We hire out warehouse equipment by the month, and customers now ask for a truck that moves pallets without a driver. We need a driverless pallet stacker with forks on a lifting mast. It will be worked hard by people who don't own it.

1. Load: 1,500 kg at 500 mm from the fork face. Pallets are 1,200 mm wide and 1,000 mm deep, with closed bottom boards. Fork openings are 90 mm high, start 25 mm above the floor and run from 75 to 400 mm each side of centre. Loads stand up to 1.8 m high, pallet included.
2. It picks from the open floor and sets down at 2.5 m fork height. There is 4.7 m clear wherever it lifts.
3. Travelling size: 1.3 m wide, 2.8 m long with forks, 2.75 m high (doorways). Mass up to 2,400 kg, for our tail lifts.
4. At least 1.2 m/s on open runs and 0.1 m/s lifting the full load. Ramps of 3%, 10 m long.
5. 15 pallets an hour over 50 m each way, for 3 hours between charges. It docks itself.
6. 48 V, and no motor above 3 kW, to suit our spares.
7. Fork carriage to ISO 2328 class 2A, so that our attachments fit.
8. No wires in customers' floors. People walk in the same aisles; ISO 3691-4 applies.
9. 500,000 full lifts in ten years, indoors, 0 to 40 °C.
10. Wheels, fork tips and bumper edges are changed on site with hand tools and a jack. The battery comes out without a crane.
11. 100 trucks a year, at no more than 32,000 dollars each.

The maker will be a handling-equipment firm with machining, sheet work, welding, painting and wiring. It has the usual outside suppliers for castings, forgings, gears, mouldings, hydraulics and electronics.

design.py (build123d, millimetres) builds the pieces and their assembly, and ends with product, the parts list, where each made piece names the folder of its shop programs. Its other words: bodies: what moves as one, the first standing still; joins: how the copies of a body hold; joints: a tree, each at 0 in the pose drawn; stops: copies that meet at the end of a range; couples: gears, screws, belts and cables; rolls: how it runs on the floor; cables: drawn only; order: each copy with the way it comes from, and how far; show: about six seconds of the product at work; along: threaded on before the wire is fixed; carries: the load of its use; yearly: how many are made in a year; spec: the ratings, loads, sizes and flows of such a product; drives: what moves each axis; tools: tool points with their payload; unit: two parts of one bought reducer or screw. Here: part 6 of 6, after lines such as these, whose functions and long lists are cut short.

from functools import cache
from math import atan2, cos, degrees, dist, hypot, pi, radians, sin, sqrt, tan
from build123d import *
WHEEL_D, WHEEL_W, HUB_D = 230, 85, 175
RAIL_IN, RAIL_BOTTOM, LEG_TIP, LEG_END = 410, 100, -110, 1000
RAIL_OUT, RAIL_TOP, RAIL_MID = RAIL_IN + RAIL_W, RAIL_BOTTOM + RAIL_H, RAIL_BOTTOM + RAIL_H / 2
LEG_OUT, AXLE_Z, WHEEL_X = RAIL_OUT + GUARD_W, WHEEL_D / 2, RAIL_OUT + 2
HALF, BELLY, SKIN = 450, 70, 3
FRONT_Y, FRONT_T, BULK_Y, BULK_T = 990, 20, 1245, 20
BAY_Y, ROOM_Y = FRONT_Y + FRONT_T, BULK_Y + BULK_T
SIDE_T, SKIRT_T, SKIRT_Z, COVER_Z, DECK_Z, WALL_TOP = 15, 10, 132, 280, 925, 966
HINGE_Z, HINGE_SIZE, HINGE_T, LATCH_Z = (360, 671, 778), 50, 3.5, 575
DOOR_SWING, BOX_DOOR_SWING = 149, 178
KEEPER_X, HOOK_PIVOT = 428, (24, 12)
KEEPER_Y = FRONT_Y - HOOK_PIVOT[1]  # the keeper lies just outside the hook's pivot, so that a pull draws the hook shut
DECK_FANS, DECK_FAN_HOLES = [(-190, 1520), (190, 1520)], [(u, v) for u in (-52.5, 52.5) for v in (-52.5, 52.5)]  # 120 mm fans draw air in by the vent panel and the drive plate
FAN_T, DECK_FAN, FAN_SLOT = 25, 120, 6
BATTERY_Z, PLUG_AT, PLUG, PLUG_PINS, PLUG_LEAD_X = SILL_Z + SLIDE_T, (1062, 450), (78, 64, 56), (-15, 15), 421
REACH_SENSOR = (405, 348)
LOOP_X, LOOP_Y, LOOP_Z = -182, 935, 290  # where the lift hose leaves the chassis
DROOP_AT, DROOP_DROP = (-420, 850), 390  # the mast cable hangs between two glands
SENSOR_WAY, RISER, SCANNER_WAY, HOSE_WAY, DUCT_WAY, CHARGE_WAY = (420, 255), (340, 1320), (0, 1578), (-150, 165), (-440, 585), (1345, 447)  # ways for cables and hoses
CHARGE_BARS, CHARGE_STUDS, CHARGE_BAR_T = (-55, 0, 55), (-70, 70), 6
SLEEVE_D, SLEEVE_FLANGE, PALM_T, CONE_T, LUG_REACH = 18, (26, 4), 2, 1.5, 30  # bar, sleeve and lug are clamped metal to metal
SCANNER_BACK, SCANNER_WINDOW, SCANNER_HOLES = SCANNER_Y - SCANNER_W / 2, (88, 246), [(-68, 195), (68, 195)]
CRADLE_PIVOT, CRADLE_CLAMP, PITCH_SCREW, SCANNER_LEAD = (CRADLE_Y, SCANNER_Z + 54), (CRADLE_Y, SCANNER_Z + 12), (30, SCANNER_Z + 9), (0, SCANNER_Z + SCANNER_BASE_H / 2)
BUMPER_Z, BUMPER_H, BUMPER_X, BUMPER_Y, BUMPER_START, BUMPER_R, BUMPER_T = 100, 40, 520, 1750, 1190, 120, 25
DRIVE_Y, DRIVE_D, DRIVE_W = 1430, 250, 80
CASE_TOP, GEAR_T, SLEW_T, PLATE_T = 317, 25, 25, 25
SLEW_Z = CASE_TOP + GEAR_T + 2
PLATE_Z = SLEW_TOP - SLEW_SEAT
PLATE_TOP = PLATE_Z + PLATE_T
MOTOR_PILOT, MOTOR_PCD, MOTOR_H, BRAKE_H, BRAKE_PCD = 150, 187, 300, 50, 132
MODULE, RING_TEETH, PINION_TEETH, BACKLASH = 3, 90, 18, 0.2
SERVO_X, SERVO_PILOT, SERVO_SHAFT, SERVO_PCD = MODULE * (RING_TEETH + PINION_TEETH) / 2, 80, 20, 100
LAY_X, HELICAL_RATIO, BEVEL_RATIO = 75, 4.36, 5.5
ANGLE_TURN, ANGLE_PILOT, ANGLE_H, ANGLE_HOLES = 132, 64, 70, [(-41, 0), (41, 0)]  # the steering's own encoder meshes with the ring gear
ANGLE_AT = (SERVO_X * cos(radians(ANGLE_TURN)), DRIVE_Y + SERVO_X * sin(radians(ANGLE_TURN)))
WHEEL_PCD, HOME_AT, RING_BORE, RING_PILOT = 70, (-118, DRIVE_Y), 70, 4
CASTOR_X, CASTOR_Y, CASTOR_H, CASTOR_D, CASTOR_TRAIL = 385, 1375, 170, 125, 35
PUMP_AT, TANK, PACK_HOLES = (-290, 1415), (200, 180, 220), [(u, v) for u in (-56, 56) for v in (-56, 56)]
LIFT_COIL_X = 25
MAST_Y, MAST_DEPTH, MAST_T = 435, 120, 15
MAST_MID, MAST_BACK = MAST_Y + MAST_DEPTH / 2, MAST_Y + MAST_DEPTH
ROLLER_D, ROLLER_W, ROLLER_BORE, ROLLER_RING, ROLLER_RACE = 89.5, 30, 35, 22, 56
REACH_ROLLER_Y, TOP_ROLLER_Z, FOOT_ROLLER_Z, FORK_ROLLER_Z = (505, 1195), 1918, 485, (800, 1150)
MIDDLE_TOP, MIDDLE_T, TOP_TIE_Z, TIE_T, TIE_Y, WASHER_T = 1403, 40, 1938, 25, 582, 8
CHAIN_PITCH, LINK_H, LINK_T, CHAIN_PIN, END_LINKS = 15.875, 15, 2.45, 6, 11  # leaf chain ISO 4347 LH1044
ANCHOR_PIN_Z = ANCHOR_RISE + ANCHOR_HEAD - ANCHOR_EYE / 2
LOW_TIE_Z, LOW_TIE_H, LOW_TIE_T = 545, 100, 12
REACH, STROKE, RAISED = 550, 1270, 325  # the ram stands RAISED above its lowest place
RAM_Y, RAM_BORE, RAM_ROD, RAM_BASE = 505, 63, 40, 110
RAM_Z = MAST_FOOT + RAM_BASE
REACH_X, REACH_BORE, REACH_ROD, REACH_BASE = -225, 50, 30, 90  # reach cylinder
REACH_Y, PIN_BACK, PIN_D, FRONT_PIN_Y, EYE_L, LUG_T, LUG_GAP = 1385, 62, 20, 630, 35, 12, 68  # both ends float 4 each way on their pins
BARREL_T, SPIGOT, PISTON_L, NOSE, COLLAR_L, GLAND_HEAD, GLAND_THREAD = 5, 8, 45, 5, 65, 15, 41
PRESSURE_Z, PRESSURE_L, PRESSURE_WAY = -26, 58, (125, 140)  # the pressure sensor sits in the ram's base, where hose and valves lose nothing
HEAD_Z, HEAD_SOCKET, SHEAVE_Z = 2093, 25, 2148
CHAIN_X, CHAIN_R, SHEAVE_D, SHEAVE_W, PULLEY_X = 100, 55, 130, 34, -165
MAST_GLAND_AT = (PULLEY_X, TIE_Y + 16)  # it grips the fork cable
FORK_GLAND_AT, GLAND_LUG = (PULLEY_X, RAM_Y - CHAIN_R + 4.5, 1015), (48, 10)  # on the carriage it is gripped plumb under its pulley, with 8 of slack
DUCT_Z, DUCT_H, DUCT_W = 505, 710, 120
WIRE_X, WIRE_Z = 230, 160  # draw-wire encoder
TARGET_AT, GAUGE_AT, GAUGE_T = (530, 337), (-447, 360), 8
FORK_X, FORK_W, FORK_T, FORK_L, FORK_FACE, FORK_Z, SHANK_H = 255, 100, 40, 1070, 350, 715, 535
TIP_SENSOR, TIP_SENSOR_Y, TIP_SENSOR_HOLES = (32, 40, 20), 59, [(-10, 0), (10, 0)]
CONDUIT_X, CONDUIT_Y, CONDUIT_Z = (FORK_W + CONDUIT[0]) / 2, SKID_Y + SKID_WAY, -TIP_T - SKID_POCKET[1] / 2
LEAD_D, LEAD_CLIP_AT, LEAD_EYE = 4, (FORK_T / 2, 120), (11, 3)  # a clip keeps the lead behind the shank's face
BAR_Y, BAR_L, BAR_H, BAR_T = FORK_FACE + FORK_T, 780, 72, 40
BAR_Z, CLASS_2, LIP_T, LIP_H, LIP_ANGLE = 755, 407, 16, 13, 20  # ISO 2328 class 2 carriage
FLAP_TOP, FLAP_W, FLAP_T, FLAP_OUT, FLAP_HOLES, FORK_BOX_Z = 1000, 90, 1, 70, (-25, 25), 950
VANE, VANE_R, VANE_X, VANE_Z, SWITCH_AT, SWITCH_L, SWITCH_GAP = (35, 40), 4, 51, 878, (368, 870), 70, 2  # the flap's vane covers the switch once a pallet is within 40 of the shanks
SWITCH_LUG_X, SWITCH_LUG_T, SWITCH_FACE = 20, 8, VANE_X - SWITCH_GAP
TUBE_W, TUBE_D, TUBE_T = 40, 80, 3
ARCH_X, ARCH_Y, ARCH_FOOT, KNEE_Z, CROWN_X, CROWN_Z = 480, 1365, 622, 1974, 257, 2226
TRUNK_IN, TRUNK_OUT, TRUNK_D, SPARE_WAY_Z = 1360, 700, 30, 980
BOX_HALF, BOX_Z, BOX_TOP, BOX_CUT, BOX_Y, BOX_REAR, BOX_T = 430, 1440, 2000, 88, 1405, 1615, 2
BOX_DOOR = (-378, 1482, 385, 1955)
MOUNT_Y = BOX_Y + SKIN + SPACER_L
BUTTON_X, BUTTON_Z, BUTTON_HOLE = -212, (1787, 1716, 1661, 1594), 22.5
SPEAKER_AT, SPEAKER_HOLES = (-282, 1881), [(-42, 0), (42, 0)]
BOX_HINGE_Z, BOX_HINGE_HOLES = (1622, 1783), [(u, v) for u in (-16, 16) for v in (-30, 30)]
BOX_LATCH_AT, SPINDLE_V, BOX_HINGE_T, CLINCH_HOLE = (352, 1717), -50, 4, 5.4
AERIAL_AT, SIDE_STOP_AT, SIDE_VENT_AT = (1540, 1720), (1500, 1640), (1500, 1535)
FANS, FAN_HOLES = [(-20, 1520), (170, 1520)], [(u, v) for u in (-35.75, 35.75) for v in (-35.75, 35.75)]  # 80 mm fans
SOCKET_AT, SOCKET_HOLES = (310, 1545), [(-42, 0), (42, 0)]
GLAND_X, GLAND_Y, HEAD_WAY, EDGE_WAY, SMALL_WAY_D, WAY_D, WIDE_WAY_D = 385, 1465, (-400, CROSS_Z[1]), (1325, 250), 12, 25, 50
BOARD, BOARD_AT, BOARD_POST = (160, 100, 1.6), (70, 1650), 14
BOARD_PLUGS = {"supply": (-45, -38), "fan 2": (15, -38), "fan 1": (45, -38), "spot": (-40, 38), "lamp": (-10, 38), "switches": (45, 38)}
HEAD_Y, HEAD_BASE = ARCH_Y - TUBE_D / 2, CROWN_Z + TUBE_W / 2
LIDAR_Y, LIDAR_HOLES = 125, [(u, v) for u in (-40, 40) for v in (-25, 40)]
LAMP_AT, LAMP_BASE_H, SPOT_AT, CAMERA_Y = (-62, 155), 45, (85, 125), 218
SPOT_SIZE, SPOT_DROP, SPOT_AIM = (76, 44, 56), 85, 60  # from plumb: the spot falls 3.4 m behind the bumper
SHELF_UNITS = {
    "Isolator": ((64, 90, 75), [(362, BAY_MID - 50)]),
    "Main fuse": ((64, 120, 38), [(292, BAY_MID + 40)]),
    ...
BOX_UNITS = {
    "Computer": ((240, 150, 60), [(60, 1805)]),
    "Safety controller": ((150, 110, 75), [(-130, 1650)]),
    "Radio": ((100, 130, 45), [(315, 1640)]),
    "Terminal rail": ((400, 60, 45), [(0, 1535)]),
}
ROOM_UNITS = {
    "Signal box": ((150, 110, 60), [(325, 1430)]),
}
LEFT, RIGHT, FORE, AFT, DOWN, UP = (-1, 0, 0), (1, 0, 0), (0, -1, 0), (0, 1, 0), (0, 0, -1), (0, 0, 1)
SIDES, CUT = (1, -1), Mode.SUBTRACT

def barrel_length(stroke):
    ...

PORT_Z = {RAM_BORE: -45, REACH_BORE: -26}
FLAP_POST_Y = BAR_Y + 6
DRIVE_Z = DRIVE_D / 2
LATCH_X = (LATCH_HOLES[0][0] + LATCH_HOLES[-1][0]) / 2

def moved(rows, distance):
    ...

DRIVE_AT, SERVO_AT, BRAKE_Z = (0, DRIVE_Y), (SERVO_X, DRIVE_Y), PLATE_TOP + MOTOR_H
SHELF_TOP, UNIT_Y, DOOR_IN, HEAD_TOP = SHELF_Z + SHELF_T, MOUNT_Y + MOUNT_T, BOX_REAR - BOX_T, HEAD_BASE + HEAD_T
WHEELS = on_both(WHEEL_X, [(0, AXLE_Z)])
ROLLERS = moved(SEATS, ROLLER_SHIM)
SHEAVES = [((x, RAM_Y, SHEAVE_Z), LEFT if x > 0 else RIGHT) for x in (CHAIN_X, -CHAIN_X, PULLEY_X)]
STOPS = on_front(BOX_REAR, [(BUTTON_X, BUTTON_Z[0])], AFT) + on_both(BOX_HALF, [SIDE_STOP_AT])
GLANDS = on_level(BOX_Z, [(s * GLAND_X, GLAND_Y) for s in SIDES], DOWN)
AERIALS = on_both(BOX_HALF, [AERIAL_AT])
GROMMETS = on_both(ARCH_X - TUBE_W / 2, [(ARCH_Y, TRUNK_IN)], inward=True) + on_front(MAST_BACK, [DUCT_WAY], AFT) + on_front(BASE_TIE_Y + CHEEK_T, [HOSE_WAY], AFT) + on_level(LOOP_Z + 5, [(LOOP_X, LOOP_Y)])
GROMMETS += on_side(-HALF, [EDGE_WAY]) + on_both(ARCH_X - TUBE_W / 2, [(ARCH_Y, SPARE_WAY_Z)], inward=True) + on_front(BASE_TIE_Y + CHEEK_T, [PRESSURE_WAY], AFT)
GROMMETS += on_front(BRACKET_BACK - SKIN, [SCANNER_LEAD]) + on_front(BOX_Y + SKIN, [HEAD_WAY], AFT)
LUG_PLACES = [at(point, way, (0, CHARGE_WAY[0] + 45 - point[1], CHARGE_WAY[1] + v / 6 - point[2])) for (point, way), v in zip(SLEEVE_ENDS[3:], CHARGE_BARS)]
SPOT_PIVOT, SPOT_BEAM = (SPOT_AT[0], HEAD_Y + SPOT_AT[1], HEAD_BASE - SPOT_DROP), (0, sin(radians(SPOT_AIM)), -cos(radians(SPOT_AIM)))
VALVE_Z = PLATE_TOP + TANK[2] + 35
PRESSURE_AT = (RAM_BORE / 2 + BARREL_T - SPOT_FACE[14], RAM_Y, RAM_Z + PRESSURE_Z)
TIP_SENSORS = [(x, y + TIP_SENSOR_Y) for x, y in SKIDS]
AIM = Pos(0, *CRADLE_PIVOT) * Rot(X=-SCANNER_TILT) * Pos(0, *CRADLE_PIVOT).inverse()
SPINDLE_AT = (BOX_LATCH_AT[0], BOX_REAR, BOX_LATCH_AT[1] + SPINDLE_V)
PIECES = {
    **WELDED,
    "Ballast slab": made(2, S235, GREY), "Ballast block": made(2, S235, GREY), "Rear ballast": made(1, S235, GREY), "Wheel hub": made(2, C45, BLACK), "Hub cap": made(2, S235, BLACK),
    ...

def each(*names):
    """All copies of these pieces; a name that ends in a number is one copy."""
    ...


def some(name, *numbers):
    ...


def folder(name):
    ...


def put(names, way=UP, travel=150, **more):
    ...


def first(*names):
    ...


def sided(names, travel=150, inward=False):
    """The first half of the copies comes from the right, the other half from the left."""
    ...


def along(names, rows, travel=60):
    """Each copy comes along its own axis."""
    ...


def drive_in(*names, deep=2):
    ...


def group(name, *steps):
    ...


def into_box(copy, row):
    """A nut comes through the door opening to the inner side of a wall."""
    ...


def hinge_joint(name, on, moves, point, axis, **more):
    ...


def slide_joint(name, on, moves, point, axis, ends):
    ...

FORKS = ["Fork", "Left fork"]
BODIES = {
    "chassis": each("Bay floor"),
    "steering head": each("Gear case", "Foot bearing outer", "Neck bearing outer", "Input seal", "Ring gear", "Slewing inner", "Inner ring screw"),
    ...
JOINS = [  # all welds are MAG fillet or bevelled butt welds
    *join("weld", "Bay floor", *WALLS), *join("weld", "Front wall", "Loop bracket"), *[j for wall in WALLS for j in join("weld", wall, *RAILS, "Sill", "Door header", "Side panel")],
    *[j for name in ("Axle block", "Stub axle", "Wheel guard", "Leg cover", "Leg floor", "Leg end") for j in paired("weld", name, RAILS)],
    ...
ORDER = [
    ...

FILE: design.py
    *group("control box", first("Box back"), put(f"Grommet-{len(GROMMETS)}", AFT, 20), put("Box shell", AFT), put("Box floor", DOWN), put("Clinch nut", UP, 10), put(["Hinge strip", "Door rebate"], AFT), put("Box frame", AFT), put("Box strip", FORE), put("Hex spacer", AFT, 60), drive_in("Strip screw"),
           put("@electronics", AFT, 220), drive_in("Mount screw"), put("Fan", UP, 50), drive_in("Fan screw"), put("Socket plate", DOWN), drive_in("Socket screw"),
           along("Cable gland", GLANDS), *[into_box(f"Gland nut-{k}", row) for k, row in enumerate(GLANDS, 1)], along("Aerial", AERIALS), *[into_box(f"Aerial nut-{k}", row) for k, row in enumerate(AERIALS, 1)],
           sided(some("Button collar", 2, 3)), sided(some("Stop button", 2, 3)), *[into_box(f"Contact block-{k}", STOPS[k - 1]) for k in (2, 3)],
           put("Latch cam", LEFT, 40), put("@box door", AFT), put(["Box hinge", "Box leaf"], AFT), drive_in("Box hinge screw")),  # the cam is screwed to its spindle and turned shut last
    *group("head", first("Head plate"), put(["Lidar base", "Lidar window"]), drive_in("Lidar screw"), put("Camera"), drive_in("Camera screw"),
           put("Spot yoke", DOWN), drive_in("Spot screw"), put("Small grommet-2", DOWN, 20), put(["Spot lamp", "Spot lens"], DOWN), drive_in("Yoke screw"), put(["Lamp base", "Signal lamp"], DOWN), drive_in("Lamp screw"),
           group("head cover", first("Head cover"), put("Head front", FORE), put("Head roof"), put("Hood post"), drive_in("Post screw"), put("Lidar hood"), drive_in("Hood screw")), put("@head cover", UP, 220), drive_in("Head cover screw")),
    *group("arch", first("Arch crown"), sided("Arch rafter"), sided("Arch post"), put("Cross bar", FORE), put("Arch foot", FORE), put("@head"), drive_in("Crown screw", deep=TUBE_W), put("@control box", AFT), drive_in("Cross bar screw", deep=TUBE_W)),
    *put("@arch", UP, 400), *drive_in("Foot screw"), *along("Grommet", GROMMETS[:-2], 20),
]

#
# Rails
#   48 V, 200 A: battery - plug - isolator - main fuse - main contactors 1 and 2 in series - traction controller, pump controller and steering fuse; 35 mm2.
#     The controllers share this limit over the CAN bus; the peaks below are the motors' phase currents.
#   48 V, 5 A precharge: 10 ohm across contactor 2. Contactor 1 closes first, and 2 a second later, once the controllers report their links within 2 V of the battery.
#   48 V, 5 A key feed: 5 A way of the main fuse, ahead of the contactors - the logic of the three controllers.
#   48 V, 50 A: steering fuse - steering driver; 10 mm2.
#   48 V, 60 A charging: contact bars - charge contactor (3) - 80 A way of the main fuse; 16 mm2.
#   24 V, 15 A: converter, fed from the 15 A way of the main fuse, ahead of the contactors - left trunk - terminal rail - box units; by the right trunk to the signal box.
#   5 V, 0.1 A: the output board's regulator, for its controller and CAN transceiver.
#   Oil, 135 bar, 11.5 L/min: valve block - one hose to the lift ram, two to the reach cylinder.
# Drivers and inputs
#   Traction motor (60 A, peak 180 A) and its encoder's incremental output: traction controller.
#   Pump motor (80 A, peak 160 A) and the four valve coils (lift, lower, reach out, reach in): pump controller.
#   Steering servo (20 A, peak 50 A), its encoder and the home switch: steering driver.
#   Three stop buttons: safety controller. It reads and works the signal box through the right trunk, by CANopen Safety.
#   Two-channel inputs of the signal box: scanner, three safety edges, the motor encoder's sin/cos output, the steering encoder and the contactors' mirror contacts.
#   Its outputs, ten of twelve: three contactor coils, two enable lines, the brake (1.7 A), two supplies of the valve coils and two deck fans.
#   It closes the charge contactor on the pilot bar's signal, with the drives cut as well.
#   On a stop both main contactors, both enable lines, the brake and the valves' supplies are dropped; a mirror contact that stays open bars the restart.
#   The safety controller shuts the lift valve above 110 % of the rated load, and the lowering valve below 8 bar in the ram:
#     the empty carriage sinks at 13 bar, and slack chains leave 4.
#   From the two safe encoders it allows 1.4 m/s only toward the scanner's field; it stops the truck above 0.3 m/s forks first, in tight turns,
#     with the mast out and with the forks higher than 500.
#   Reach sensor and mast cable: signal box. Pressure sensor, draw-wire encoder, pallet gauge and fork cable: junction box.
#   Flap switch and both tip sensors: fork junction. Lidar, camera, screen, speaker, radio and service sockets: computer.
#   The box's two fans, signal lamp, spot lamp, start button and selectors: output board. Battery, controllers and computer share one CAN bus.

RED, BLUE, SHEATH, MOTOR_SHEATH, SIGNAL = "#b3261e rubber", "#2450a0 rubber", "black rubber", "#e07818 rubber", "#55585e rubber"


def laid(body, d, corners):
    """Points and directions along corners, each bent to 3.2 diameters."""
    points = [Vector(c) for c in corners]
    ways = [(b - a).normalized() for a, b in zip(points, points[1:])]
    rows = [(points[0], ways[0])]
    for corner, a, b in zip(points[1:], ways, ways[1:]):
        setback = 3.2 * d * tan(radians(a.get_angle(b)) / 2)
        rows += [(corner - a * setback, a), (corner + b * setback, b)]
    return [[body, [round(v, 1) for v in point], [round(v, 3) for v in way]] for point, way in rows + [(points[-1], ways[-1])]]


def cable(d, finish, *corners, on="chassis", then=()):
    """A cable on one body; then: its further points on other bodies."""
    return {"d": d, "finish": finish, "through": laid(on, d, corners) + list(then)}


def up_to(z, point):
    return [point, (*point[:2], z)]


def down_to(z, point):
    return up_to(z, point)[::-1]


def bridge(d, finish, z, start, end):
    """From one upright socket to another, over the height z."""
    return cable(d, finish, *up_to(z, start), *down_to(z, end))


def out_to(y, point):
    return [point, (point[0], y, point[2])]


def in_to(y, point):
    return out_to(y, point)[::-1]


def patch(d, y, start, end):
    """A lead in the control box, from one socket to another by way of the plane y."""
    return cable(d, SIGNAL, *out_to(y, start), *in_to(y, end))


def socket(name, u=0, v=0, copy=0):
    """A place on the keyed socket of an electric unit, from its middle."""
    size, places = {**SHELF_UNITS, **BOX_UNITS, **ROOM_UNITS}[name]
    a, b = places[copy][0] + u, places[copy][1] + v
    return (a, UNIT_Y + size[2], b) if name in BOX_UNITS else (a, b, size[2] + (SHELF_TOP if name in SHELF_UNITS else PLATE_TOP))

def plug(name):
    u, v = BOARD_PLUGS[name]
    return BOARD_AT[0] - u, MOUNT_Y + BOARD_POST + BOARD[2], BOARD_AT[1] + v


def over_sheave(x, d):
    r = CHAIN_R - 8 + d / 2
    return [["inner mast", [x, RAM_Y + r * c, SHEAVE_Z + r * s], [0, -s, c]] for c, s in ((1, 0), (0, 1), (-1, 0))]


def trunk(s):
    """Through the side plate, up inside an arch post, and by its gland to the end of the terminal rail."""
    (length, _, _), [(_, z)] = BOX_UNITS["Terminal rail"]
    return [(s * (ARCH_X + 5), ARCH_Y, TRUNK_OUT), (s * (ARCH_X + 5), ARCH_Y, TRUNK_IN), (s * GLAND_X, ARCH_Y, TRUNK_IN), (s * GLAND_X, GLAND_Y, TRUNK_IN), (s * GLAND_X, GLAND_Y, z), (s * length / 2, GLAND_Y, z)]


def from_below(u, v, z, place):
    """Up through the drive plate and over to the signal box."""
    x, y = RISER[0] + u, RISER[1] + v
    return [(x, y, z), (x, y, PLATE_TOP + 105), *down_to(PLATE_TOP + 105, socket("Signal box", place, -6))]


def from_charge_bar(k, u, z):
    """From a bar's lug through the side plate, and up to the height z."""
    start, y, height = (LUG_PLACES[k] * Pos(LUG_REACH, 0, 5)).position, CHARGE_WAY[0] + u, CHARGE_WAY[1] + CHARGE_BARS[k] / 6
    return [tuple(start), (start.X, CHARGE_WAY[0] + 45, height), (start.X, y, height), (-412, y, height), (-412, y, z)]


def from_plug(u):
    """Where a lead leaves the battery's plug; it rises between the shelf and the door, clear of both."""
    return PLUG_LEAD_X, PLUG_AT[0] + u, PLUG_AT[1] + PLUG[2] / 2


def to_head(start, k, height):
    """Out of the box's back, and inside cross bar, post, rafter and crown to the head; k is its place in the bundle."""
    shift = 4.5 * k - 5.5
    x, y, z = HEAD_WAY[0] + shift, ARCH_Y + shift, HEAD_WAY[1]
    return [*out_to(1520, start), (x, 1520, 1870), (x, 1475, 1870), (x, 1475, z), (x, y, z), (-ARCH_X, y, z), (-ARCH_X, y, KNEE_Z), (-CROWN_X, y, CROWN_Z), *up_to(HEAD_TOP + height, (0, y, CROWN_Z))]


def door_lead(d, k, start, end):
    """Along the box door to its hinge side, through a hanging loop that lets it open, and on to a socket; k is its place in the bundle."""
    x, y, top, loop = BOX_DOOR[0] + 40 + 8 * k, 1548, 1830, 1630
    return cable(d, SIGNAL, *out_to(y, start), (x + 40, y, top), (x, y, top), (x, y, top - 50), on="box door",
                 then=laid("chassis", d, [*down_to(loop + 30, (x, y, loop)), *up_to(1740, (x, 1500, loop)), (-230, 1532, 1740), *in_to(1532, end)]))


def to_tip(s):
    """Down the inner side of a fork's shank, through its clip, and along the conduit into the tip's guard."""
    flank, inside, y, z = s * (FORK_X - FORK_W / 2 - LEAD_EYE[1]), s * (FORK_X - CONDUIT_X - 1.5), FORK_FACE + LEAD_CLIP_AT[0] + LEAD_EYE[0], FORK_Z + CONDUIT_Z
    elbow, sensor = FORK_FACE + CONDUIT_Y - 1.5, TIP_SENSORS[0][1] + TIP_SENSOR[1] / 2
    return [(flank, BAR_Y + 20, FORK_BOX_Z - 12), *down_to(FORK_BOX_Z - 12, (flank, y, FORK_Z + 80)), (inside, y, z), (inside, elbow, z), *in_to(elbow, (s * FORK_X, sensor, z))]


def from_port(k, d):
    """From a port of the valve block down through the drive plate's notch."""
    return [(PUMP_AT[0] + 40 * k, PUMP_AT[1] - 79, VALVE_Z), (PUMP_AT[0] + 40 * k, HOSE_Y, VALVE_Z), (PUMP_AT[0] + 40 * k, HOSE_Y, PLATE_Z - 3 * d)]


def edge_lead(s):
    """From the end of a leg's safety edge along the rail, and under the side plate."""
    rail, y, z = s * (RAIL_OUT + 4), LEG_END + 13, RAIL_BOTTOM + 19
    return [*out_to(y, (s * (LEG_OUT + 10), LEG_END - 5, z)), *out_to(ROOM_Y + 4, (rail, y, z)), *up_to(290, (308 + 3 * s, ROOM_Y + 4, z))]


HOSE_Y, TUNNEL_Z, FORK_BOX_Y = ROOM_Y + 21, 212, FLAP_POST_Y + 24
TRACTION, PUMP, STEERING, COMPUTER, SAFETY, TERMINALS = "Traction controller", "Pump controller", "Steering driver", "Computer", "Safety controller", "Terminal rail"
BLOCK_Y, JUNCTION_Y, SMALL_PORT_Y = DOOR_IN - 42, MAST_Y + 65, REACH_Y - barrel_length(REACH) - 10
LAMP_TOP, SPOT_TOP = (LAMP_AT[0], HEAD_Y + LAMP_AT[1], HEAD_BASE), (*SPOT_PIVOT[:2], SPOT_PIVOT[2] + SPOT_SIZE[1] / 2 / SPOT_BEAM[1])
CHAIN_TOP, DROOP_X, DROOP_Z = ANCHOR_PIN_Z + END_LINKS * CHAIN_PITCH + LINK_H / 2, *DROOP_AT

CABLES = [
    # Lift chains, leaf chain LH1044 (67 kN, 8 times their load); between its two ends each is drawn as one strand
    *[cable(16, "blackened steel", *up_to(MIDDLE_TOP + CHAIN_TOP + 10, (s * CHAIN_X, RAM_Y + CHAIN_R, MIDDLE_TOP + CHAIN_TOP)), on="outer mast",
            then=over_sheave(s * CHAIN_X, 16) + [["fork carriage", [s * CHAIN_X, RAM_Y - CHAIN_R, BAR_Z + BAR_H + CHAIN_TOP], DOWN]]) for s in SIDES],
    # Hoses; the lift hose stands in a loop that is long enough for the whole reach
    cable(14, SHEATH, *from_port(1, 14), (LOOP_X, HOSE_Y, 282), (LOOP_X, HOSE_Y, TUNNEL_Z), *up_to(540, (LOOP_X, LOOP_Y, TUNNEL_Z)),
          then=laid("outer mast", 14, [*down_to(540, (HOSE_WAY[0], 640, HOSE_WAY[1])), (HOSE_WAY[0], RAM_Y, HOSE_WAY[1]), (-RAM_BORE / 2 - BARREL_T - 20, RAM_Y, HOSE_WAY[1])])),
    cable(10, SHEATH, *from_port(-1, 12), *down_to(PLATE_Z - 36, (REACH_X, REACH_Y - PORT_Z[REACH_BORE], RAIL_MID + 50))),
    cable(10, SHEATH, *from_port(0, 22), (REACH_X - 20, HOSE_Y, 262), (REACH_X - 20, HOSE_Y, TUNNEL_Z), (REACH_X - 20, LOOP_Y, TUNNEL_Z), (REACH_X, 850, 262), *down_to(262, (REACH_X, SMALL_PORT_Y, RAIL_MID + 55))),
    # 48 V
    bridge(12, RED, 850, from_plug(PLUG_PINS[1]), socket("Isolator", -18, -7)),
    bridge(12, RED, 835, socket("Isolator", 2, 8), socket("Main fuse", 2, -8)),
    bridge(12, RED, 854, socket("Main fuse", -6, 8), socket("Contactor", -18, 8)),
    bridge(12, RED, 845, socket("Contactor", 16, -8), socket("Contactor", 16, 8, 1)),
    bridge(12, RED, 850, socket("Contactor", -18, -7, 1), socket(TRACTION, 62, -8)),
    bridge(12, RED, 835, socket(TRACTION, -62, -8), socket(PUMP, 54, -8)),
    bridge(12, BLUE, 890, from_plug(PLUG_PINS[0]), socket(TRACTION, 40, -8)),
    bridge(12, BLUE, 860, socket(TRACTION, -44, -8), socket(PUMP, 36, -8)),
    bridge(12, RED, 846, socket("Contactor", -18, 7, 1), socket("Steering fuse", 0, -7)),
    bridge(7, RED, 900, socket("Steering fuse", 0, 8), socket(STEERING, 10, -8)),
    bridge(7, BLUE, 825, socket(PUMP, -56, 10), socket(STEERING, -10, -8)),
    bridge(5, RED, 910, socket("Main fuse", -11, -11), socket("Converter", 40)),
    bridge(5, BLUE, 815, socket(PUMP, -66, -8), socket("Converter", 20, 6)),
    # Precharge and key feed
    *[bridge(4, RED, 822, socket("Contactor", 10 + 10 * s, -6 + 5 * s, 1), socket("Precharge resistor", -15 * s, 8 * s)) for s in SIDES],
    bridge(3, RED, 818, socket("Main fuse", -21, -11), socket(TRACTION, 69, 2)),
    bridge(3, RED, 805, socket(TRACTION, -69, -12), socket(PUMP, 68, -12)),
    bridge(3, RED, 803, socket(PUMP, -69, 12), socket(STEERING, 53, 0)),
    # Charging
    cable(9, RED, *from_charge_bar(2, -5, 878), (-340, BULK_Y, 878), (300, BULK_Y - 25, 878), *down_to(878, socket("Contactor", 18, 8, 2))),
    bridge(9, RED, 845, socket("Contactor", 14, -8, 2), socket("Main fuse", 19, 6)),
    cable(9, BLUE, *from_charge_bar(0, 6, 865), (-351, BULK_Y, 865), *down_to(865, socket(PUMP, -48, -8))),
    cable(4, SIGNAL, *from_charge_bar(1, 13, 912), (-360, 1310, 912), (250, 1310, 912), *down_to(912, socket("Signal box", -21, 8))),
    # Motors, brake, encoders and valves
    *[bridge(10, MOTOR_SHEATH, 850, (25 * k, DRIVE_Y + 95, PLATE_TOP + 230), socket(TRACTION, 22 * k - 8, 7)) for k in (-1, 0, 1)],
    cable(5, SHEATH, *out_to(DRIVE_Y - 110, (0, DRIVE_Y - 75, BRAKE_Z + 25)), (220, DRIVE_Y - 110, BRAKE_Z + 25), *down_to(BRAKE_Z + 25, socket("Signal box", -44, -6))),
    cable(6, SIGNAL, *out_to(DRIVE_Y - 85, (8, DRIVE_Y - 28, BRAKE_Z + BRAKE_H + 25)), (15, DRIVE_Y - 125, 815), *down_to(815, socket(TRACTION, -54, 10))),
    cable(6, SIGNAL, (28, DRIVE_Y - 8, BRAKE_Z + BRAKE_H + 25), (100, DRIVE_Y - 40, BRAKE_Z + BRAKE_H + 25), (230, DRIVE_Y - 40, BRAKE_Z + BRAKE_H + 25), *down_to(BRAKE_Z + BRAKE_H + 25, socket("Signal box", -33, -6))),
    cable(6, SIGNAL, *up_to(485, (*ANGLE_AT, PLATE_TOP + ANGLE_H)), (228, ANGLE_AT[1], 485), (228, DRIVE_Y - 6, 485), *down_to(485, socket("Signal box", -55, -6))),
    *[cable(10, MOTOR_SHEATH, *out_to(ROOM_Y + 20, (PUMP_AT[0] + 80, PUMP_AT[1] - 30, 840 + 14 * k)), *down_to(840 + 14 * k, socket(PUMP, 20 * k - 8, 7))) for k in (-1, 0, 1)],
    *[cable(5, SHEATH, (PUMP_AT[0] + 125, PUMP_AT[1] + 42 * k, VALVE_Z), *up_to(822 + 6 * k, (PUMP_AT[0] + 146, PUMP_AT[1] + 42 * k, VALVE_Z)), *down_to(822 + 6 * k, socket(PUMP, 42 + 8 * k, 10))) for k in (-1, 0, 1)],
    cable(5, SHEATH, *out_to(PUMP_AT[1] + 145, (PUMP_AT[0] + LIFT_COIL_X, PUMP_AT[1] + 125, VALVE_Z)), *up_to(834, (PUMP_AT[0] + 170, PUMP_AT[1] + 145, VALVE_Z)), *down_to(834, socket(PUMP, 58, 10))),
    *[cable(3, SHEATH, *out_to(1400 + 24 * k, (x + 40, y - DECK_FAN / 2, DECK_Z - 12)), *down_to(DECK_Z - 12, socket("Signal box", 26 - 12 * k, 8))) for k, (x, y) in enumerate(DECK_FANS)],
    bridge(9, MOTOR_SHEATH, 868, (SERVO_X - 14, DRIVE_Y, PLATE_TOP + 270), socket(STEERING, 30, 6)),
    bridge(6, SIGNAL, 887, (SERVO_X + 14, DRIVE_Y, PLATE_TOP + 270), socket(STEERING, 14, 8)),
    bridge(4, SIGNAL, 805, (*HOME_AT, SLEW_Z + SWITCH_L), socket(STEERING, 50, 8)),
    # CAN bus with the enable lines, the valve coils' supplies, and the contactors' coils and mirror contacts
    bridge(5, SIGNAL, 870, from_plug(0), socket(TRACTION, 52, 2)),
    bridge(6, SIGNAL, 835, socket("Signal box", -55, 8), socket(TRACTION, 64, 10)),
    bridge(6, SIGNAL, 815, socket(TRACTION, -68, 2), socket(PUMP, 66, 4)),
    bridge(6, SIGNAL, 835, socket(PUMP, -60, 1), socket(STEERING, 46, -8)),
    bridge(5, SHEATH, 808, socket("Signal box", -22, -6), socket(PUMP, 68, 12)),
    *[bridge(5, SHEATH, z, socket("Signal box", u, 8), socket("Contactor", -2, 11, k)) for k, (u, z) in enumerate(((-42, 826), (-32, 864), (2, 826)))],
    # Trunks
    cable(12, SHEATH, *up_to(820, socket("Converter", -45)), (-368, ROOM_Y + 15, 820), *down_to(820, (-402, ARCH_Y, TRUNK_OUT)), *trunk(-1)),
    cable(12, SHEATH, *up_to(540, socket("Signal box", 50, 6)), *up_to(TRUNK_OUT, (375, ARCH_Y, 610)), *trunk(1)),
    # Sensors of the chassis
    cable(6, SIGNAL, tuple((AIM * Pos(0, SCANNER_BACK, SCANNER_LEAD[1])).position), *up_to(500, (0, SCANNER_WAY[1] + 10, SCANNER_LEAD[1])), (250, SCANNER_WAY[1], 500), *down_to(500, socket("Signal box", -10, 8))),
    cable(5, SIGNAL, *down_to(REACH_SENSOR[1] - 69, (SENSOR_WAY[0], FRONT_Y - 35, SENSOR_WAY[1])), (SENSOR_WAY[0], RISER[1], SENSOR_WAY[1]), *from_below(13, 0, SENSOR_WAY[1], 34)),
    *[cable(4, SHEATH, *edge_lead(s), *from_below(-8 + 4 * s, 12, 345, -4 + 5 * s)) for s in SIDES],
    cable(6, SHEATH, *out_to(BUMPER_START - 25, (-BUMPER_X - 17, BUMPER_START, BUMPER_Z + 19)), (-BUMPER_X - 17, BUMPER_START - 25, 165), (-HALF - 45, *EDGE_WAY), (-HALF + 60, *EDGE_WAY),
          *down_to(EDGE_WAY[1], (-308, ROOM_Y + 10, BUMPER_Z)), *up_to(290, (318, ROOM_Y + 10, BUMPER_Z)), *from_below(6, 12, 345, 10)),
    # Mast; its cable hangs in a loop of 1.3 m, and the glands are 0.93 m apart at full reach
    cable(9, SIGNAL, *up_to(897, socket("Signal box", 22, -6)), (290, ROOM_Y + 25, 897), (-300, ROOM_Y + 25, 897), (-372, ROOM_Y + 25, DROOP_Z), (-372, 1200, DROOP_Z), (DROOP_X, 1100, DROOP_Z),
          (DROOP_X, FRONT_Y - 70, DROOP_Z), (DROOP_X, FRONT_Y - 70, DROOP_Z - DROOP_DROP),
          then=laid("outer mast", 9, [*up_to(DROOP_Z, (DROOP_X, MAST_BACK + 70, DROOP_Z - DROOP_DROP)), *down_to(DROOP_Z, (DROOP_X, MAST_Y + 45, DUCT_Z + 145))])),
    cable(4, SIGNAL, *down_to(DUCT_Z + 15, (GAUGE_AT[0], MAST_Y + 45, GAUGE_AT[1])), (GAUGE_AT[0], MAST_Y + 15, GAUGE_AT[1]), on="outer mast"),
    cable(5, SIGNAL, *out_to(590, (DUCT_WAY[0] + 8, JUNCTION_Y, DUCT_WAY[1])), *down_to(DUCT_WAY[1], (-350, 590, 216)), *down_to(216, (WIRE_X - 80, 590, WIRE_Z + 20)), (WIRE_X - 39, 590, WIRE_Z + 20), on="outer mast"),
    cable(5, SIGNAL, *out_to(600, (DUCT_WAY[0], JUNCTION_Y, DUCT_WAY[1])), *down_to(DUCT_WAY[1], (-350, 600, 216)), *down_to(216, (PRESSURE_WAY[0], 600, PRESSURE_WAY[1])),
          *up_to(PRESSURE_AT[2], (PRESSURE_WAY[0], RAM_Y, PRESSURE_WAY[1])), (PRESSURE_AT[0] + PRESSURE_L, *PRESSURE_AT[1:]), on="outer mast"),
    cable(1, "steel", *up_to(WIRE_Z + 80, (WIRE_X, MAST_BACK + LOW_TIE_T + 4, WIRE_Z + 62)), on="outer mast", then=[["inner mast", [WIRE_X, MAST_BACK + LOW_TIE_T + 4, LOW_TIE_Z + LOW_TIE_H / 2 - 5], UP]]),  # the encoder's draw wire
    cable(7, SHEATH, *up_to(DUCT_Z + DUCT_H + 30, (DUCT_WAY[0], MAST_Y + 35, DUCT_Z + 145)), (DUCT_WAY[0], MAST_GLAND_AT[1], DUCT_Z + DUCT_H + 30), *up_to(MIDDLE_TOP + 45, (*MAST_GLAND_AT, DUCT_Z + DUCT_H + 30)), on="outer mast",
          then=over_sheave(PULLEY_X, 7) + laid("fork carriage", 7, [*down_to(FORK_GLAND_AT[2] + 45, (*FORK_GLAND_AT[:2], FORK_GLAND_AT[2] - 20)), (PULLEY_X, FORK_BOX_Y, FORK_BOX_Z + 12), (-35, FORK_BOX_Y, FORK_BOX_Z + 12)])),
    cable(3, SIGNAL, (SWITCH_FACE - SWITCH_L, *SWITCH_AT), *out_to(FORK_BOX_Y, (-FLAP_W / 2 - 8, *SWITCH_AT)), *up_to(FORK_BOX_Z - 25, (0, FORK_BOX_Y, SWITCH_AT[1])), on="fork carriage"),
    *[cable(LEAD_D, SHEATH, (35 * s, FORK_BOX_Y, FORK_BOX_Z - 12), (55 * s, FORK_BOX_Y, FORK_BOX_Z - 12), (90 * s, BAR_Y + 20, FORK_BOX_Z - 12), *to_tip(s), on="fork carriage") for s in SIDES],
    # Control box
    patch(6, 1530, socket(TERMINALS, -35), socket(COMPUTER, -90, -8)),
    patch(6, 1535, socket(TERMINALS, -110), socket(SAFETY, 20, -8)),
    patch(5, 1505, socket(TERMINALS, 150), socket("Radio", -30, -8)),
    patch(6, 1505, socket(TERMINALS, 115), plug("supply")),
    patch(5, 1520, socket(COMPUTER, 88, -8), socket("Radio", -30, 8)),
    door_lead(6, 1, (80, BOX_REAR - 45, 1700), socket(COMPUTER, 20, -8)),
    door_lead(4, 0, (SPEAKER_AT[0], DOOR_IN - 34, SPEAKER_AT[1]), socket(COMPUTER, -90, 8)),
    cable(5, SIGNAL, *out_to(SOCKET_AT[1], socket(COMPUTER, 65, -8)), *down_to(1560, (*SOCKET_AT, BOX_Z + 28))),
    *[cable(3, SHEATH, *out_to(AERIAL_AT[0], socket("Radio", 15 + 15 * s, 8)), (290 + 55 * s, *AERIAL_AT), (s * (BOX_HALF - 12), *AERIAL_AT)) for s in SIDES],
    door_lead(4, 2, (BUTTON_X, BLOCK_Y, BUTTON_Z[0]), socket(SAFETY, -50, 8)),
    *[cable(4, SIGNAL, (s * (BOX_HALF - 44), *SIDE_STOP_AT), (s * 362, *SIDE_STOP_AT), (s * 362, 1556, 1600), *in_to(1556, socket(SAFETY, 50 * s, -8))) for s in SIDES],
    *[door_lead(3, 3 + k, (BUTTON_X, BLOCK_Y, z), (plug("switches")[0] + 5 * k - 5, *plug("switches")[1:])) for k, z in enumerate(BUTTON_Z[1:])],
    *[cable(3, SHEATH, *up_to(1570, (*fan, BOX_Z + BOX_T + 25)), *in_to(fan[1], plug(f"fan {k}"))) for k, fan in enumerate(FANS, 1)],
    # Head
    cable(4, SHEATH, *to_head(socket(COMPUTER, -50, 8), 3, 30), (0, HEAD_Y + LIDAR_Y - 50, HEAD_TOP + 30)),
    cable(4, SHEATH, *to_head(socket(COMPUTER, -30, 8), 2, 55), (62, ARCH_Y + 15, HEAD_TOP + 55), (62, HEAD_Y + CAMERA_Y, HEAD_TOP + 55), (18, HEAD_Y + CAMERA_Y, HEAD_TOP + 55)),
    cable(4, SHEATH, *to_head(plug("lamp"), 1, 65), (-75, ARCH_Y + 15, HEAD_TOP + 65), *down_to(HEAD_TOP + 65, LAMP_TOP)),
    cable(4, SHEATH, *to_head(plug("spot"), 0, 30), (SPOT_AT[0], ARCH_Y, HEAD_TOP + 30), *down_to(HEAD_TOP + 30, SPOT_TOP)),
]

product = {
    "name": "Laser-guided reach stacker",
    "yearly": 100,
    "pieces": {name: spec if "bought" in spec else {"folder": folder(name), **spec} for name, (_, spec) in PIECES.items()},
    "bodies": BODIES,
    "joins": JOINS,
    "joints": [
        hinge_joint("steer", "chassis", "steering head", (*DRIVE_AT, SLEW_Z + SLEW_T / 2), UP, range=[-90, 90]),
        hinge_joint("steering pinion", "chassis", "steering pinion", (*SERVO_AT, PLATE_TOP), UP),
        hinge_joint("encoder pinion", "chassis", "encoder pinion", (*ANGLE_AT, PLATE_TOP), UP),
        hinge_joint("traction", "steering head", "drive wheel", (0, DRIVE_Y, DRIVE_Z), RIGHT),
        hinge_joint("lay shaft", "steering head", "lay shaft", (LAY_X, DRIVE_Y, DRIVE_D), UP),
        hinge_joint("rotor", "chassis", "rotor", (*DRIVE_AT, PLATE_TOP + MOTOR_H / 2), UP),
        *[hinge_joint(f"load wheel {k}", "chassis", f"load wheel {k}", point, RIGHT) for k, (point, _) in enumerate(moved(WHEELS, WHEEL_W / 2), 1)],
        *[hinge_joint(f"castor swivel {k}", "chassis", f"castor fork {k}", (s * CASTOR_X, CASTOR_Y, 143), UP) for k, s in enumerate(SIDES, 1)],
        *[hinge_joint(f"castor wheel {k}", f"castor fork {k}", f"castor wheel {k}", (s * CASTOR_X, CASTOR_Y + CASTOR_TRAIL, CASTOR_D / 2), RIGHT) for k, s in enumerate(SIDES, 1)],
        slide_joint("reach", "chassis", "outer mast", (0, sum(REACH_ROLLER_Y) / 2, RAIL_MID), FORE, (0, REACH)),
        slide_joint("lift", "outer mast", "inner mast", (0, RAM_Y, TOP_ROLLER_Z), UP, (-RAISED, STROKE - RAISED)),
        slide_joint("forks", "inner mast", "fork carriage", (0, MAST_MID, sum(FORK_ROLLER_Z) / 2), UP, (-RAISED, STROKE - RAISED)),
        *[hinge_joint(f"sheave {k}", "inner mast", f"sheave {k}", point, RIGHT) for k, (point, _) in enumerate(SHEAVES, 1)],
        *[hinge_joint(f"roller {k}", "outer mast" if k <= 6 else "inner mast" if k <= 8 else "fork carriage", f"roller {k}", point, RIGHT) for k, (point, _) in enumerate(moved(ROLLERS, ROLLER_RING / 2), 1)],
        hinge_joint("latch hook", "chassis", "latch hook", (LATCH_X + HOOK_PIVOT[0], KEEPER_Y, LATCH_Z), DOWN, range=[0, 90], holds_by=each("Toggle latch", "Latch hook")),
        hinge_joint("battery door", "chassis", "battery door", (HALF + HINGE_T + 2, ROOM_Y, HINGE_Z[1]), UP, range=[0, DOOR_SWING], after={"latch hook": 90}, holds_by="hand"),
        hinge_joint("box door", "chassis", "box door", (BOX_DOOR[0], BOX_REAR + BOX_HINGE_T + 2, BOX_HINGE_Z[0]), UP, range=[0, BOX_DOOR_SWING], after={"latch cam": 90}, holds_by="hand"),
        hinge_joint("latch cam", "box door", "latch cam", SPINDLE_AT, AFT, range=[0, 90], holds_by=each("Box latch", "Latch spindle")),
    ],
    "stops": [
        {"joint": "reach", "at": 0, "between": ["Reach piston-1", "Reach base-1"]}, {"joint": "reach", "at": REACH, "between": ["Reach piston-1", "Reach gland-1"]},
        {"joint": "lift", "at": -RAISED, "between": ["Ram piston-1", "Ram base-1"]}, {"joint": "lift", "at": STROKE - RAISED, "between": ["Ram piston-1", "Ram gland-1"]},
        *[{"joint": "latch hook", "at": angle, "between": each("Latch hook", "Toggle latch")} for angle in (0, 90)],
        *[{"joint": "latch cam", "at": angle, "between": each("Latch cam", "Box latch")} for angle in (0, 90)],
        {"joint": "battery door", "at": 0, "between": ["Battery door-1", "Front wall-1"]}, {"joint": "battery door", "at": DOOR_SWING, "between": ["Battery door-1", "Arch post-1"]},
        {"joint": "box door", "at": 0, "between": ["Box door-1", "Door rebate-1"]}, {"joint": "box door", "at": BOX_DOOR_SWING, "between": some("Box hinge screw", 1, 5)},
    ],
    "couples": [
        {"follows": "steering pinion", "drive": "steer", "ratio": -RING_TEETH / PINION_TEETH, "between": ["Steering pinion-1", "Ring gear-1"]},
        {"follows": "encoder pinion", "drive": "steer", "ratio": -RING_TEETH / PINION_TEETH, "between": ["Encoder pinion-1", "Ring gear-1"]},
        {"follows": "lay shaft", "drive": "traction", "ratio": BEVEL_RATIO, "between": ["Lay gear-1", "Crown shaft-1"], "unit": True},
        {"follows": "rotor", "drive": "lay shaft", "ratio": -HELICAL_RATIO, "between": ["Input pinion-1", "Lay gear-1"], "unit": True},
        {"follows": "forks", "drive": "lift", "ratio": 1, "cable": True},  # by the two lift chains
    ],
    "drives": [
        {"joint": "traction", "by": ["Motor stator-1", "Motor rotor-1"], "rated": 180, "peak": 550, "speed": 640, "brake": True, "with": "steer"},
        {"joint": "steer", "by": ["Servo case-1", "Servo output-1"], "rated": 320, "peak": 700, "speed": 60},
        {"joint": "reach", "by": ["Reach barrel-1", "Reach rod-1"], "rated": 12000, "peak": 19000, "speed": 90},  # at 100 bar it pulls 12.6 kN and pushes 19.6
        {"joint": "lift", "by": ["Ram barrel-1", "Ram rod-1"], "rated": 40000, "peak": 42000, "speed": 60, "brake": True},
    ],
    "tools": [{"on": "Carriage bar-2", "at": [0, FORK_FACE - 500, FORK_Z], "payload_kg": 1500}],
    "rolls": {"along": list(FORE), "driven_by": "traction",
              "wheels": [["traction", "Drive wheel-1"], *[[f"load wheel {k}", f"Tyre-{k}"] for k in (1, 2)], *[[f"castor wheel {k}", f"Castor wheel-{k}"] for k in (1, 2)]]},
    "carries": [{"on": each(*FORKS), "newtons": 14700}],
    "cables": CABLES,
    "order": ORDER,
    "show": [
        {"move": {"traction": 250, "lift": 30 - RAISED}, "seconds": 1.2}, {"move": {"reach": REACH}, "seconds": 1}, {"move": {"lift": STROKE - RAISED}, "seconds": 1.8},
        {"move": {"reach": 0}, "seconds": 1}, {"move": {"lift": 0, "steer": 60}, "seconds": 1.2}, {"move": {"steer": 0}, "seconds": 0.5}, {"move": {"traction": 0}, "seconds": 1},
    ],
    "spec": {"grams": 2100000, "volts": 48, "watts": 3000, "loads": [{"in": "Ram barrel-1", "bar": 160}, {"in": "Reach barrel-1", "bar": 100}],
             "flows": [{"of": "oil", "bar": 160, "bore": 6, "in": [-50, RAM_Y, RAM_Z + PORT_Z[RAM_BORE]], "out": [0, RAM_Y, RAM_Z + 4]},
                       {"of": "oil", "bar": 100, "bore": 6, "in": [REACH_X, REACH_Y - PORT_Z[REACH_BORE], RAIL_MID + 44], "out": [REACH_X, REACH_Y - 4, RAIL_MID]}]},
}
